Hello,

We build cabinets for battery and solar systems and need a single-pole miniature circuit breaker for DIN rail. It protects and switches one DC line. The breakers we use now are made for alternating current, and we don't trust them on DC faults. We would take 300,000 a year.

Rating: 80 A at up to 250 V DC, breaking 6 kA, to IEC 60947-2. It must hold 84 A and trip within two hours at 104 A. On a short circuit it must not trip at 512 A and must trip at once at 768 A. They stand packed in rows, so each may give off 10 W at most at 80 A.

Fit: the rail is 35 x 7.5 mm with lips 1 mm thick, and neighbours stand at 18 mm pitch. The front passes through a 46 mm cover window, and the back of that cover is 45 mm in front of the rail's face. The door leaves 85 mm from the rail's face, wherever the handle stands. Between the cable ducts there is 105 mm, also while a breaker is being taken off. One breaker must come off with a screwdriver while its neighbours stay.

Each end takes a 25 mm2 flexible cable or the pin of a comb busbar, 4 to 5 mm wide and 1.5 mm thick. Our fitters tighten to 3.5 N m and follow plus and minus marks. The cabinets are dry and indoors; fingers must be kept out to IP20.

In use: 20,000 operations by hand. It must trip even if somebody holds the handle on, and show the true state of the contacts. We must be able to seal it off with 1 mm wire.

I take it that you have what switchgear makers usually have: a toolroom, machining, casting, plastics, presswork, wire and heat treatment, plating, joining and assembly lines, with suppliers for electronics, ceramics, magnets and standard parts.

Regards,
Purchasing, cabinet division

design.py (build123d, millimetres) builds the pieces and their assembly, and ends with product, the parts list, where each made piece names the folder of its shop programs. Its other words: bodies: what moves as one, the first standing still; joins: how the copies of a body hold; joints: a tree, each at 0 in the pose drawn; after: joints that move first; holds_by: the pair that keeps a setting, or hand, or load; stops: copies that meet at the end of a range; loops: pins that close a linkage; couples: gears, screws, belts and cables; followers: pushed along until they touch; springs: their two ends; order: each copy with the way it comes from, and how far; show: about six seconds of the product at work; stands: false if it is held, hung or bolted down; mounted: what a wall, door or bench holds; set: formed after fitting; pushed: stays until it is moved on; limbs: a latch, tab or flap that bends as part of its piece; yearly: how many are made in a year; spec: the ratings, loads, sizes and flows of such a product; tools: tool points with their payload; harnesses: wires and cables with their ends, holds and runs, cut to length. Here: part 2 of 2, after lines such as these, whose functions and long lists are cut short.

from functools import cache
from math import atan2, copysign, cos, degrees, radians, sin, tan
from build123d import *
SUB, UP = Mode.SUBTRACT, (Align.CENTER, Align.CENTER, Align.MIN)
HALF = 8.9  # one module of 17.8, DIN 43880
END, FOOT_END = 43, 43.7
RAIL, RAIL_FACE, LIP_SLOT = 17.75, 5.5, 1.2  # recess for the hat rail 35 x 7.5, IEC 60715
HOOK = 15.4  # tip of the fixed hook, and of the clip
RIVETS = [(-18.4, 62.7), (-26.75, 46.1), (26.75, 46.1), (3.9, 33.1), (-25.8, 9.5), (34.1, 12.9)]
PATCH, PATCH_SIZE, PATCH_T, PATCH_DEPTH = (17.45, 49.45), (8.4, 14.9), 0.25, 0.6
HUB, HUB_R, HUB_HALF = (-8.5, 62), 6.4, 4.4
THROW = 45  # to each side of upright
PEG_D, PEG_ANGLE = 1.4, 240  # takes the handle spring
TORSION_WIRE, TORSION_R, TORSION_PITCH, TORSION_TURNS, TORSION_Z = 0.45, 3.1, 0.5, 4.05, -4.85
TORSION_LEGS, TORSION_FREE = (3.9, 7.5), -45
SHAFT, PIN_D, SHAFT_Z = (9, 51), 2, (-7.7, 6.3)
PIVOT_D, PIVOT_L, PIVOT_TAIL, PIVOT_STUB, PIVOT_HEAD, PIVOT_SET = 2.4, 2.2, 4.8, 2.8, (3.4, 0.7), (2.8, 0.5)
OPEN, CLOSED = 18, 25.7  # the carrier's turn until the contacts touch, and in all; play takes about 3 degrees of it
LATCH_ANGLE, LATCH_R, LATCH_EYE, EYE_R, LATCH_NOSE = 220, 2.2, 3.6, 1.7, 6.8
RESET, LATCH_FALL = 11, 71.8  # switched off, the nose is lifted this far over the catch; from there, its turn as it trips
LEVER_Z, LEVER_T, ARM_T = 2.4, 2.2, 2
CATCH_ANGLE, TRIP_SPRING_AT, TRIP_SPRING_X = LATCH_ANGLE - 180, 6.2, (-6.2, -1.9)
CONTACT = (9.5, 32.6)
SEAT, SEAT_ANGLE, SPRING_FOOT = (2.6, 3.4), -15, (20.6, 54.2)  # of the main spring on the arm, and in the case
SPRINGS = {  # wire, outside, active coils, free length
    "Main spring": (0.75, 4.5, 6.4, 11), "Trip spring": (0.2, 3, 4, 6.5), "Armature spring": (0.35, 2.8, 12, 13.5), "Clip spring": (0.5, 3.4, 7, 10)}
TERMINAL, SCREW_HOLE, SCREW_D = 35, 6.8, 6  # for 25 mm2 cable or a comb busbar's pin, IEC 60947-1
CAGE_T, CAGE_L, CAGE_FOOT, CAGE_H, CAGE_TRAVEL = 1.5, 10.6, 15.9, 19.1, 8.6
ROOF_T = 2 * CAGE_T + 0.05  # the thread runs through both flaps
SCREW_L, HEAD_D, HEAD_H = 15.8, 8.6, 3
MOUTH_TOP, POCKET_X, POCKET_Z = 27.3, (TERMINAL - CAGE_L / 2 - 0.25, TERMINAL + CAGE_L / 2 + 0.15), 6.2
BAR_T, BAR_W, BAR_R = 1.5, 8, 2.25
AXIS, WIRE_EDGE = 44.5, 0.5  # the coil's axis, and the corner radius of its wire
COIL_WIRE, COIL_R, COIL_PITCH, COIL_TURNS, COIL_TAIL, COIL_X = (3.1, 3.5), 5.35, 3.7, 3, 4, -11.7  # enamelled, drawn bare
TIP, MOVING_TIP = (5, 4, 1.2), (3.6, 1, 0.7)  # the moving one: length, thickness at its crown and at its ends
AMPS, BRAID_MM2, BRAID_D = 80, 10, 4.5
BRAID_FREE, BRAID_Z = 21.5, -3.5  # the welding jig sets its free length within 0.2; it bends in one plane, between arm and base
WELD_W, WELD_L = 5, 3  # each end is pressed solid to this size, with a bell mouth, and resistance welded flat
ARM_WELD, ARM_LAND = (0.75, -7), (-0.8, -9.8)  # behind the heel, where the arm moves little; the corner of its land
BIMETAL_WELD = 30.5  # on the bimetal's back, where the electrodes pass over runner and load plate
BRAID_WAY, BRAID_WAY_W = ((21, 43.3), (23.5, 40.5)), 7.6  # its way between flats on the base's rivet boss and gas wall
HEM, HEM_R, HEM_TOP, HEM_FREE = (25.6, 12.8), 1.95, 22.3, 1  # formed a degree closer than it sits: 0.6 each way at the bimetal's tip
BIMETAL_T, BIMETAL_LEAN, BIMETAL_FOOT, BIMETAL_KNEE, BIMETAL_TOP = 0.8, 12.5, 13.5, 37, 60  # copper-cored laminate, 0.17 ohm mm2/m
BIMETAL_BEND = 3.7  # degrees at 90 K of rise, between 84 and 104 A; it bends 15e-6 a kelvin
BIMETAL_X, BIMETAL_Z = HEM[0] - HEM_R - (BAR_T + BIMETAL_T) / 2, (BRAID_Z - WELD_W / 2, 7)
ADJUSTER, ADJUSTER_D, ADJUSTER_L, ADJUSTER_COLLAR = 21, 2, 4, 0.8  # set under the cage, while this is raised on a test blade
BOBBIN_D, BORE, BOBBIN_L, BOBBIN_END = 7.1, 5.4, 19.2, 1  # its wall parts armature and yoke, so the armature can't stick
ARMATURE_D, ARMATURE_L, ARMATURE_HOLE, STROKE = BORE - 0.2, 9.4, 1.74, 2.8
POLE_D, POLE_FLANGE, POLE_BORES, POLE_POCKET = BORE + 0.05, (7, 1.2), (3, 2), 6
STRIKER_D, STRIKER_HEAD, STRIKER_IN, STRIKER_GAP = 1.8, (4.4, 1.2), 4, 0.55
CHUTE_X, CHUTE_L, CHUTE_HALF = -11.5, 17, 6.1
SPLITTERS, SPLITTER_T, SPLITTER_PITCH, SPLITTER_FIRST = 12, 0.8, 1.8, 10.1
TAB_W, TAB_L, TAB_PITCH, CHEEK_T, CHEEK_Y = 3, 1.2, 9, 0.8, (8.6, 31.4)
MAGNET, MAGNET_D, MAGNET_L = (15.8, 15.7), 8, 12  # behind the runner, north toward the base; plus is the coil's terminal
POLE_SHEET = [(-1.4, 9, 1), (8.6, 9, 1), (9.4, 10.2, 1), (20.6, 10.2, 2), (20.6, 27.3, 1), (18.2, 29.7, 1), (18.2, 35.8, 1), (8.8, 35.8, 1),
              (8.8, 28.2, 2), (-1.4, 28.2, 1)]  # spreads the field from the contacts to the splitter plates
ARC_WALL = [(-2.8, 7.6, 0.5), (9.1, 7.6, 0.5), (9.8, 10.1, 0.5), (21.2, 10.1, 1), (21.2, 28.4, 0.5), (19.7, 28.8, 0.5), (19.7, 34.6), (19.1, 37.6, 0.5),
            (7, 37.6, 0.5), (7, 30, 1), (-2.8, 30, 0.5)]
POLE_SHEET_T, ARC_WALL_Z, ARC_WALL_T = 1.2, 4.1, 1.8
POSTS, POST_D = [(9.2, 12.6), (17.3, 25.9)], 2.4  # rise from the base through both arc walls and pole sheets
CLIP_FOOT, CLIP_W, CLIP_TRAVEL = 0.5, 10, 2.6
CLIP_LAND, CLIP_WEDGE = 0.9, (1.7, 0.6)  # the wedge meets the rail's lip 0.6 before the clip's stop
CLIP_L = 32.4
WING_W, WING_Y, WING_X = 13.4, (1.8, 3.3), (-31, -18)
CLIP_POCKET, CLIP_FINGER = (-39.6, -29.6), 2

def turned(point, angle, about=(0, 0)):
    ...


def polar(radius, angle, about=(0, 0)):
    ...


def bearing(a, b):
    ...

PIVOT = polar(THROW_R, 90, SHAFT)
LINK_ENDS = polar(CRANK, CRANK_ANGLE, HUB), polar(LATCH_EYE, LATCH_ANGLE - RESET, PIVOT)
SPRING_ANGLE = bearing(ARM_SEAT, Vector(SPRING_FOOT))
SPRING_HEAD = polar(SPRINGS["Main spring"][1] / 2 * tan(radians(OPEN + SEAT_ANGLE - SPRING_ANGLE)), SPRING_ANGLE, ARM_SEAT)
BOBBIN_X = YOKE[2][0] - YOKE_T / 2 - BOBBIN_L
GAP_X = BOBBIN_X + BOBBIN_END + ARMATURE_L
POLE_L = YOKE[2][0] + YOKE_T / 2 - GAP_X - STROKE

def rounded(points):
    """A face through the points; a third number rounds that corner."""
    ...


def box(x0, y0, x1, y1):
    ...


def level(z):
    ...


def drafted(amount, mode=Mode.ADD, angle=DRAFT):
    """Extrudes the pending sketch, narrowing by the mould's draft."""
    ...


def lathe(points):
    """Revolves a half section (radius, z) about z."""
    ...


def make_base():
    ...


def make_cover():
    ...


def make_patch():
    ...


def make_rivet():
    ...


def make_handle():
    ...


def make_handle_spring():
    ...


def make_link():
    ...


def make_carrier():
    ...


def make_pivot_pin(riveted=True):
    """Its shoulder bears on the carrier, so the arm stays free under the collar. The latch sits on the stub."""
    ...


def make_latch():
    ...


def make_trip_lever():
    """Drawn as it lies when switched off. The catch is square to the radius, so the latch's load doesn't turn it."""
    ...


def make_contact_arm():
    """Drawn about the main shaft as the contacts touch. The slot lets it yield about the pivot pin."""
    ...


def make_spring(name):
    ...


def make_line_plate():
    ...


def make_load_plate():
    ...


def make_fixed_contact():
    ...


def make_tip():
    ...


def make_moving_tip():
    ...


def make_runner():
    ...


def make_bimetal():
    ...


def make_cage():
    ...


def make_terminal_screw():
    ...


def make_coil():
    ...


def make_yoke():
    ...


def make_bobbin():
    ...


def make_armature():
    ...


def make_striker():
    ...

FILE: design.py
def make_pole():
    r, flange, pocket, bore, top = POLE_D / 2, POLE_FLANGE[0] / 2, POLE_BORES[0] / 2, POLE_BORES[1] / 2, POLE_L + POLE_FLANGE[1]
    with BuildPart() as pole:
        lathe([(pocket, 0), (r, 0, 0.3), (r, POLE_L), (flange, POLE_L), (flange, top, 0.3), (bore, top), (bore, POLE_POCKET), (pocket, POLE_POCKET)])
    return pole.part


# ---------------------------------------------------------------- arc chamber and clip

def make_splitter():
    half = CHUTE_L / 2
    side = [(half, 2.8, 0.4), (half, CHUTE_HALF, 0.4)]
    for x in (TAB_PITCH / 2, -TAB_PITCH / 2):
        side += [(x + TAB_W / 2, CHUTE_HALF), (x + TAB_W / 2, CHUTE_HALF + TAB_L, 0.4),
                 (x - TAB_W / 2, CHUTE_HALF + TAB_L, 0.4), (x - TAB_W / 2, CHUTE_HALF)]
    side += [(-half, CHUTE_HALF, 0.4)]
    with BuildPart() as plate:
        with BuildSketch():
            add(rounded([(half - 8, 0, 0.6)] + side + [(x, -y, *rest) for x, y, *rest in reversed(side)]))
        extrude(amount=SPLITTER_T / 2, both=True)
    return plate.part


def splitter_heights():
    return [SPLITTER_FIRST + k * SPLITTER_PITCH for k in range(SPLITTERS)]


def make_cheek():
    with BuildPart() as cheek:
        with BuildSketch():
            add(box(-CHUTE_L / 2, CHEEK_Y[0], CHUTE_L / 2, CHEEK_Y[1]))
            with Locations(*[(x, y) for x in (-TAB_PITCH / 2, TAB_PITCH / 2) for y in splitter_heights()]):
                Rectangle(TAB_W - 0.2, SPLITTER_T - 0.02, mode=SUB)
        extrude(amount=CHEEK_T)
    return cheek.part


def make_arc_wall():
    with BuildPart() as wall:
        with BuildSketch():
            add(rounded(ARC_WALL))
            with Locations(*POSTS):
                Circle(POST_D / 2 + 0.15, mode=SUB)
            with Locations(MAGNET):
                Circle(MAGNET_D / 2 + 0.15, mode=SUB)
        extrude(amount=ARC_WALL_T)
    return wall.part


def make_pole_sheet():
    with BuildPart() as sheet:
        with BuildSketch():
            add(rounded(POLE_SHEET))
            with Locations(*POSTS):
                Circle(POST_D / 2 + 0.05, mode=SUB)
        extrude(amount=POLE_SHEET_T)
    return sheet.part


def make_clip():
    """Drawn as it lies, z up, from the middle of the rail."""
    top, tail = RAIL_FACE - LIP_SLOT, -HOOK - CLIP_L
    with BuildPart() as clip:
        for end in (top, CLIP_FOOT):
            with BuildSketch(level(WING_Y[1])):
                add(rounded([(tail, -CLIP_W / 2, 1.5), (-HOOK, -CLIP_W / 2), (-HOOK, CLIP_W / 2), (tail, CLIP_W / 2, 1.5)]))
                with Locations((tail + 2.5, 0)):  # for a screwdriver
                    Rectangle(2, 6.4, mode=SUB)
            drafted(end - WING_Y[1])
        with BuildSketch(level(WING_Y[0])):
            add(box(WING_X[0], -WING_W / 2, WING_X[1], WING_W / 2))
        extrude(amount=WING_Y[1] - WING_Y[0])
        with BuildSketch(Plane.XZ):  # the rail's lip pushes the ramp aside
            Polygon((-HOOK, WING_Y[1]), (-HOOK - 2.4, CLIP_FOOT), (-HOOK + 1, CLIP_FOOT), (-HOOK + 1, WING_Y[1]))
        extrude(amount=CLIP_W, both=True, mode=SUB)
        with BuildSketch(Plane.XZ), Locations((-HOOK - CLIP_LAND, top)):  # wedges the lip against the floor of the recess
            run, rise = CLIP_WEDGE
            Polygon((0, 0), (-run, rise), (-run - 0.5, rise), (-run - 0.5, 0), align=None)
        extrude(amount=CLIP_W / 2 - 0.2, both=True)
        with BuildSketch(level(CLIP_FOOT)), Locations((-31.3, 0)), GridLocations(11.8, 4.3, 2, 2):
            Rectangle(10.6, 3.1)
        drafted(top - 1.4 - CLIP_FOOT, SUB)
        with BuildSketch(level(top)):
            add(box(CLIP_POCKET[1] - CLIP_FINGER, -1.7, CLIP_POCKET[1], 1.7))
        drafted(3.5)
    return clip.part


# ---------------------------------------------------------------- bought

def make_shaft():
    with BuildPart() as shaft:
        Cylinder(PIN_D / 2, SHAFT_Z[1] - SHAFT_Z[0], align=UP)
        chamfer(shaft.edges().filter_by(GeomType.CIRCLE), 0.2)
    return shaft.part


def make_adjuster():
    with BuildPart() as screw:
        lathe([(0, -ADJUSTER_L), (0.75, -ADJUSTER_L), (ADJUSTER_D / 2, 0.25 - ADJUSTER_L), (ADJUSTER_D / 2, 0), (0, 0)])
        with BuildSketch():
            RegularPolygon(0.45, 6, major_radius=False)
        extrude(amount=-1.2, mode=SUB)
    return screw.part


def make_magnet():
    with BuildPart() as magnet:
        Cylinder(MAGNET_D / 2, MAGNET_L, align=UP)
        chamfer(magnet.edges().filter_by(GeomType.CIRCLE), 0.15)
    return magnet.part


def spot(point, z=0):
    """A point of the side view in the product's frame."""
    return [Vector(point).X, -z, Vector(point).Y]


def flat(point=(0, 0), angle=0, z=0):
    return Location(spot(point, z), (90, 0, angle))


def lying(point, angle=0, z=0):
    """Lays a piece's z axis in the side view's plane."""
    return flat(point, angle, z) * Rot(Y=90)


TRIP_SPRING_ENDS = [turned((x, TRIP_SPRING_AT), CATCH_ANGLE, SHAFT) for x in TRIP_SPRING_X]
CLIP_SPRING_Y = RAIL_FACE - LIP_SLOT + 0.05 + SPRINGS["Clip spring"][1] / 2
ADJUSTER_X = HEM[0] - HEM_R + BAR_T / 2 + ADJUSTER_L

if __name__ == "__main__":
    rivet, cage, screw, splitter, cheek = make_rivet(), make_cage(), make_terminal_screw(), make_splitter(), make_cheek()
    wall, sheet = make_arc_wall(), make_pole_sheet()
    assembly = Compound(children=[
        flat() * make_base(),  # Base-1
        flat() * make_cover(),  # Cover-1
        flat(PATCH, z=HALF - PATCH_DEPTH) * make_patch(),  # Side patch-1
        *[flat(at) * rivet for at in RIVETS],  # Rivet
        flat(HUB, THROW) * make_handle(),  # Handle-1
        flat(HUB, PEG_ANGLE, TORSION_Z) * make_handle_spring(),  # Handle spring-1
        flat(LINK_ENDS[0], bearing(*LINK_ENDS)) * make_link(),  # Link-1
        flat(SHAFT, z=SHAFT_Z[0]) * make_shaft(),  # Main shaft-1
        flat(SHAFT) * make_carrier(),  # Carrier-1
        flat(PIVOT, z=PIVOT_L / 2) * make_pivot_pin(),  # Pivot pin-1
        flat(PIVOT, LATCH_ANGLE - RESET) * make_latch(),  # Latch-1
        flat(SHAFT) * make_trip_lever(),  # Trip lever-1
        lying(TRIP_SPRING_ENDS[0], CATCH_ANGLE, LEVER_Z + LEVER_T / 2) * make_spring("Trip spring"),  # Trip spring-1
        flat(SHAFT, OPEN) * make_contact_arm(),  # Contact arm-1
        flat(turned(Vector(CONTACT) - Vector(SHAFT), OPEN, SHAFT), OPEN) * make_moving_tip(),  # Moving tip-1
        lying(SPRING_HEAD, SPRING_ANGLE) * make_spring("Main spring"),  # Main spring-1
        flat() * make_line_plate(),  # Line plate-1
        flat() * make_load_plate(),  # Load plate-1
        flat() * make_fixed_contact(),  # Fixed contact-1
        lying((CONTACT[0] - TIP[2], CONTACT[1] - 0.2)) * make_tip(),  # Contact tip-1
        flat() * make_bimetal(),  # Bimetal-1
        lying((ADJUSTER_X, ADJUSTER)) * make_adjuster(),  # Calibration screw-1
        flat() * make_runner(),  # Arc runner-1
        *[Location((x, 0, CAGE_FOOT), (90, 90, 0)) * cage for x in (-TERMINAL, TERMINAL)],  # Cage
        *[Location((x, 0, MOUTH_TOP + BAR_T)) * screw for x in (-TERMINAL, TERMINAL)],  # Terminal screw
        lying((COIL_X - COIL_PITCH * COIL_TURNS / 2, AXIS)) * Rot(Z=-90) * make_coil(),  # Coil-1
        flat() * make_yoke(),  # Yoke-1
        flat((BOBBIN_X, AXIS)) * make_bobbin(),  # Bobbin-1
        lying((BOBBIN_X + BOBBIN_END, AXIS)) * make_armature(),  # Armature-1
        flat((GAP_X - STRIKER_IN, AXIS)) * make_striker(),  # Striker-1
        lying((GAP_X, AXIS)) * make_spring("Armature spring"),  # Armature spring-1
        lying((GAP_X + STROKE, AXIS)) * make_pole(),  # Pole-1
        *[Location((CHUTE_X, 0, y)) * splitter for y in splitter_heights()],  # Splitter plate
        *[flat((CHUTE_X, 0), z=z) * cheek for z in (-CHUTE_HALF - CHEEK_T, CHUTE_HALF)],  # Chute cheek
        *[flat(z=z) * wall for z in (-ARC_WALL_Z - ARC_WALL_T, ARC_WALL_Z)],  # Arc wall
        *[flat(z=z) * sheet for z in (-MAGNET_L / 2 - POLE_SHEET_T, MAGNET_L / 2)],  # Pole sheet
        flat(MAGNET, z=-MAGNET_L / 2) * make_magnet(),  # Magnet-1
        Location() * make_clip(),  # Rail clip-1
        lying((CLIP_POCKET[0], CLIP_SPRING_Y)) * make_spring("Clip spring"),  # Clip spring-1
    ])


def made(material, finish, **more):
    return {"material": material, "finish": finish, **more}


CASE, LEVER, COPPER, STEEL = "PA6 V0", "PA6-GF30 V0", "copper ETP", "steel DC01"
PIECES = {
    "Base": made(CASE, "#d6d7d3 plastic"), "Cover": made(CASE, "#d6d7d3 plastic"), "Side patch": made("PC V0", "#b3b3b5 plastic"),
    "Handle": made(LEVER, "#4c4d4b plastic"), "Carrier": made(LEVER, "#14281c plastic"), "Latch": made(LEVER, "#e6dfc8 plastic"),
    "Trip lever": made(LEVER, "#e6dfc8 plastic"), "Rail clip": made("acetal (POM)", "#e0b020 plastic"),
    "Bobbin": made("PBT-GF30 V0", "#efeadb plastic"), "Striker": made("PBT-GF30 V0", "#efeadb plastic"),
    "Link": made("stainless steel 304", "stainless steel"), "Handle spring": made("spring steel", "steel", flexible=True),
    **{name: made("spring steel", "steel") for name in SPRINGS},
    "Main spring": made("spring steel VDSiCr", "steel"),  # valve-spring wire, shot peened
    "Pivot pin": made("cold-heading steel C10C", "zinc steel", set=True), "Armature": made("cold-heading steel C10C", "zinc steel"),
    "Pole": made("cold-heading steel C10C", "zinc steel"), "Terminal screw": made("bolt steel 23MnB4", "zinc steel", threads=[
        {"male": True, "d": SCREW_D, "pitch": 1, "from": [0, 0, 0], "to": [0, 0, SCREW_L - 1]}]),
    "Cage": made(STEEL, "zinc steel", threads=[
        {"male": False, "d": SCREW_D, "pitch": 1, "from": [0, CAGE_H, 0], "to": [0, CAGE_H - ROOF_T, 0]}]),
    "Line plate": made(COPPER, "silver"), "Load plate": made("copper CuCr1Zr", "silver"), "Fixed contact": made(COPPER, "copper"),
    "Contact arm": made(COPPER, "silver"), "Coil": made(COPPER, "copper"), "Arc runner": made(COPPER, "copper"),
    "Contact tip": made("silver contact AgSnO2", "silver"), "Moving tip": made("silver contact AgSnO2", "silver"),
    "Bimetal": made("bimetal strip steel", "stainless steel"), "Yoke": made(STEEL, "zinc steel"), "Pole sheet": made(STEEL, "zinc steel"),
    "Splitter plate": made(STEEL, "nickel"), "Chute cheek": made("vulcanised fibre", "#b5382e"), "Arc wall": made("ceramic steatite", "#efeadb"),
}
ACROSS = [0, -1, 0]  # turns anticlockwise as seen from the cover; also the side from which the base is filled
ENDS = (1, -TERMINAL), (2, TERMINAL)
ON = {"handle": 2 * THROW, "latch": RESET}
LEFT, RIGHT, ABOVE = [-1, 0, 0], [1, 0, 0], [0, 0, 1]
TORSION_TIPS = [turned((TORSION_R, leg), PEG_ANGLE + 360 * turns, HUB) for leg, turns in ((-TORSION_LEGS[0], 0), (TORSION_LEGS[1], TORSION_TURNS))]


def numbered(name, count):
    return [f"{name}-{n + 1}" for n in range(count)]


def put(*copies, way=ACROSS, travel=25):
    return {"put": list(copies), "from": way, "travel": travel}


def hinge(name, on, moves, at, **more):
    return {"name": name, "type": "hinge", "on": on, "moves": moves, "at": spot(at), "axis": ACROSS, **more}


def slide(name, at, axis, travel, **more):
    return {"name": name, "type": "slide", "on": "case", "moves": name, "at": spot(at), "axis": axis, "range": [0, travel], **more}


def spring(name, first, a, second, b, z=0):
    return {"copy": f"{name}-1", "from": [first, spot(a, z)], "to": [second, spot(b, z)]}


def welded(on, middle, heading, **more):
    """An end of the braid, from the middle of its weld; the strands are free from 1 past "at"."""
    return {"on": on, "by": "weld", "at": spot(polar(WELD_L / 2 - 1, heading, middle), BRAID_Z), "out": spot(polar(1, heading)), **more}


def trip(release, stroke, seconds):
    """Switched on, the release turns the trip lever, the latch falls, and the handle springs back."""
    return [{"move": {"handle": 7.5, "latch": RESET}, "seconds": 0.2}, {"move": ON, "seconds": 1},
            {"move": {**ON, release: stroke}, "seconds": seconds}, {"move": {**ON, "latch": LATCH_FALL}, "seconds": 0.3},
            {"move": {**ON, "latch": LATCH_FALL, release: 0}, "seconds": 0.3}, {"move": {"handle": 0, "latch": 0}, "seconds": 0.7}]


product = {
    "name": "Single-pole DC miniature circuit breaker, 80 A",
    "yearly": 300000,
    "pieces": {**{name: {"folder": name.lower().replace(" ", "_"), **piece} for name, piece in PIECES.items()},
               "Rivet": {"bought": "tubular rivet 2.5 x 0.25 x 16, head 3.4", "material": "brass C260", "finish": "brass", "set": True},
               "Main shaft": {"bought": "hardened dowel pin ISO 8734 2 x 14", "material": "bearing steel 100Cr6", "finish": "steel"},
               "Calibration screw": {"bought": "ISO4026 M2x4"}, "Magnet": {"bought": "MAGNET 8x12"}},  # NdFeB, of a grade for 150 C
    "bodies": {"case": ["Base-1"], "handle": ["Handle-1"], "link": ["Link-1"], "carrier": ["Carrier-1", "Pivot pin-1"], "latch": ["Latch-1"],
               "trip lever": ["Trip lever-1"], "arm": ["Contact arm-1", "Moving tip-1"], "armature": ["Armature-1", "Striker-1"],
               "clip": ["Rail clip-1"], **{f"cage {n}": [f"Cage-{n}"] for n in (1, 2)}, **{f"screw {n}": [f"Terminal screw-{n}"] for n in (1, 2)}},
    "joins": [["Side patch-1", "Cover-1", "glue"], ["Pivot pin-1", "Carrier-1", "stake"],
              ["Calibration screw-1", "Load plate-1", "glue"],
              ["Main shaft-1", "Base-1", "press"], ["Striker-1", "Armature-1", "press"],
              ["Pole-1", "Bobbin-1", "press"],
              # The current path is resistance brazed with silver alloy, the tips on their backing of fine silver
              ["Contact tip-1", "Fixed contact-1", "solder"], ["Moving tip-1", "Contact arm-1", "solder"],
              ["Coil-1", "Line plate-1", "solder"], ["Coil-1", "Fixed contact-1", "solder"],
              ["Bimetal-1", "Load plate-1", "solder"], ["Arc runner-1", "Bimetal-1", "solder"],
              *[[rivet, half, "stake"] for rivet in numbered("Rivet", len(RIVETS)) for half in ("Base-1", "Cover-1")],
              *[[plate, cheek, "press"] for plate in numbered("Splitter plate", SPLITTERS) for cheek in numbered("Chute cheek", 2)]],
    "joints": [hinge("handle", "case", "handle", HUB, axis=[0, 1, 0], range=[0, 2 * THROW], after={"latch": 0}),
               hinge("link", "handle", "link", LINK_ENDS[0]),
               hinge("carrier", "case", "carrier", SHAFT),
               hinge("latch", "carrier", "latch", PIVOT, range=[0, LATCH_FALL], after={"handle": 2 * THROW, "bimetal": BIMETAL_BEND}),
               hinge("trip lever", "carrier", "trip lever", SHAFT, range=[-1, 21]),
               hinge("arm", "carrier", "arm", PIVOT, range=[0, 9]),
               slide("armature", (GAP_X, AXIS), [1, 0, 0], STROKE, after=ON),
               slide("clip", (-RAIL, 2), [-1, 0, 0], CLIP_TRAVEL),
               *[slide(f"cage {n}", (x, CAGE_FOOT), [0, 0, 1], CAGE_TRAVEL) for n, x in ENDS],
               *[hinge(f"screw {n}", "case", f"screw {n}", (x, MOUTH_TOP), axis=[0, 0, -1], range=[0, 360 * CAGE_TRAVEL]) for n, x in ENDS]],
    "loops": [{"between": ["link", "latch"], "at": spot(LINK_ENDS[1]), "axis": ACROSS}],
    "couples": [{"follows": f"cage {n}", "drive": f"screw {n}", "ratio": 1 / 360, "between": [f"Cage-{n}", f"Terminal screw-{n}"]} for n in (1, 2)],
    "followers": [{"joint": "arm", "between": ["Moving tip-1", "Contact tip-1"], "toward": -1},
                  {"joint": "arm", "between": ["Contact arm-1", "Striker-1"], "pushed": True},  # the hammer blow
                  {"joint": "trip lever", "between": ["Trip lever-1", "Latch-1", "Carrier-1", "Striker-1", "bimetal"], "toward": -1}],
    "stops": [{"joint": "handle", "at": at, "between": ["Handle-1", "Cover-1"]} for at in (0, 2 * THROW)] + [
        {"joint": "armature", "at": 0, "between": ["Armature-1", "Bobbin-1"]},
        {"joint": "armature", "at": STROKE, "between": ["Armature-1", "Pole-1"]},
        *[{"joint": "clip", "at": at, "between": ["Rail clip-1", "Base-1"]} for at in (0, CLIP_TRAVEL)],
        {"joint": "latch", "at": 0, "between": ["Latch-1", "Carrier-1"]}],
    "limbs": [{"name": "bimetal", "of": "Bimetal-1", "box": [[15, HEM_TOP + 1, -6], [26, 61, 8]], "at": spot((BIMETAL_X, HEM_TOP + 1)),
               "axis": ACROSS, "range": [0, BIMETAL_BEND], "after": ON, "holds_by": "load"}],
    # The braid is the only wire; it hangs free between its welds. The cables in the two cages are the installer's.
    # It goes on the arm before any plastic is near, and on the bimetal, in a jig, before cage and screw are in the electrodes' way.
    "harnesses": [{"name": "Braid", "after": "Moving tip-1",
                   "ends": {"arm": welded("Contact arm-1", turned(ARM_WELD, OPEN, SHAFT), OPEN),
                            "bimetal": welded("bimetal", (BIMETAL_X + (BIMETAL_T + BRAID_D) / 2, BIMETAL_WELD), 90, after="Arc runner-1")},
                   "runs": [["arm", BRAID_FREE, *[spot(at, BRAID_Z) for at in BRAID_WAY], "bimetal"]],
                   "wires": [["LOAD", "arm.1", "bimetal.1", f"{BRAID_MM2} mm2 flex thin-strand bare braid, copper-orange", AMPS]]}],
    "springs": [{"copy": "Handle spring-1", "from": ["handle", spot(TORSION_TIPS[0], TORSION_Z)],
                 "to": ["case", spot(TORSION_TIPS[1], TORSION_Z - TORSION_PITCH * TORSION_TURNS)]},
                spring("Main spring", "arm", SPRING_HEAD, "case", SPRING_FOOT),
                spring("Trip spring", "carrier", TRIP_SPRING_ENDS[0], "trip lever", TRIP_SPRING_ENDS[1], LEVER_Z + LEVER_T / 2),
                spring("Armature spring", "armature", (GAP_X, AXIS), "case", (GAP_X + STROKE + POLE_POCKET, AXIS)),
                spring("Clip spring", "case", (CLIP_POCKET[0], CLIP_SPRING_Y), "clip", (CLIP_POCKET[1] - CLIP_FINGER, CLIP_SPRING_Y))],
    "show": [*trip("armature", STROKE, 0.3), *trip("bimetal", BIMETAL_BEND, 0.9)],
    "order": [
        {"group": "release", "steps": [
            put("Fixed contact-1"), put("Contact tip-1", way=RIGHT), put("Coil-1", way=ABOVE), put("Line plate-1", way=LEFT), put("Yoke-1", way=ABOVE),
            put("Bobbin-1", way=LEFT), *[put(copy, way=RIGHT, travel=35) for copy in ("Armature-1", "Armature spring-1", "Pole-1", "Striker-1")],
            put("Cage-1", way=LEFT), put("Terminal screw-1", way=ABOVE)]},
        {"group": "chute", "steps": [put("Chute cheek-1"), put(*numbered("Splitter plate", SPLITTERS)), put("Chute cheek-2")]},
        {"group": "arm", "steps": [put("Contact arm-1"), put("Moving tip-1", way=LEFT)]},
        {"group": "mechanism", "steps": [put("Carrier-1"), put("@arm"), put("Pivot pin-1"), put("Latch-1")]},
        {"group": "thermal", "steps": [
            put("Load plate-1"), put("Bimetal-1", way=LEFT), put("Arc runner-1", way=LEFT), put("Calibration screw-1", way=RIGHT),
            put("Cage-2", way=RIGHT), put("Terminal screw-2", way=ABOVE)]},
        put("Base-1"), put("Main shaft-1", "Pole sheet-1"), put("Arc wall-1"), put("@release"), put("@chute"),
        put("@mechanism", "@thermal"),  # together, each in its own gripper, so that neither hangs by the braid
        put("Main spring-1", way=[-3, -2, 0]),  # aslant, foot first, under the bimetal's finger
        put("Trip lever-1"), put("Trip spring-1"), put("Handle spring-1"), put("Handle-1"), put("Link-1"), put("Rail clip-1"), put("Clip spring-1"),
        put("Magnet-1"), put("Arc wall-2"), put("Pole sheet-2"), put("Cover-1"),
        put(*numbered("Rivet", len(RIVETS))), put("Side patch-1")],
    "spec": {"volts": 250, "amps": AMPS, "ka": 6, "watts_lost": 7, "ip": 20, "grams": 141, "size": [91.5, 2 * HALF, 74.2],
             "mates": [["Base-1", "DIN foot", [0, 0, RAIL_FACE], ABOVE],
                       ["Cage-1", "comb terminal", [-END, 0, 22], LEFT], ["Cage-2", "comb terminal", [END, 0, 22], RIGHT]],
             "loads": [{"joint": "screw 1", "newton_metres": 3.5}],
             "work": [{"drive": "handle", "by": "finger", "out": "carrier", "travel": CLOSED}],
             "swap": {"pull": ABOVE, "grip": "Cover-1", "release": "clip", "live": False, "tools": True}},
    "stands": False, "mounted": ["Base-1"],
}
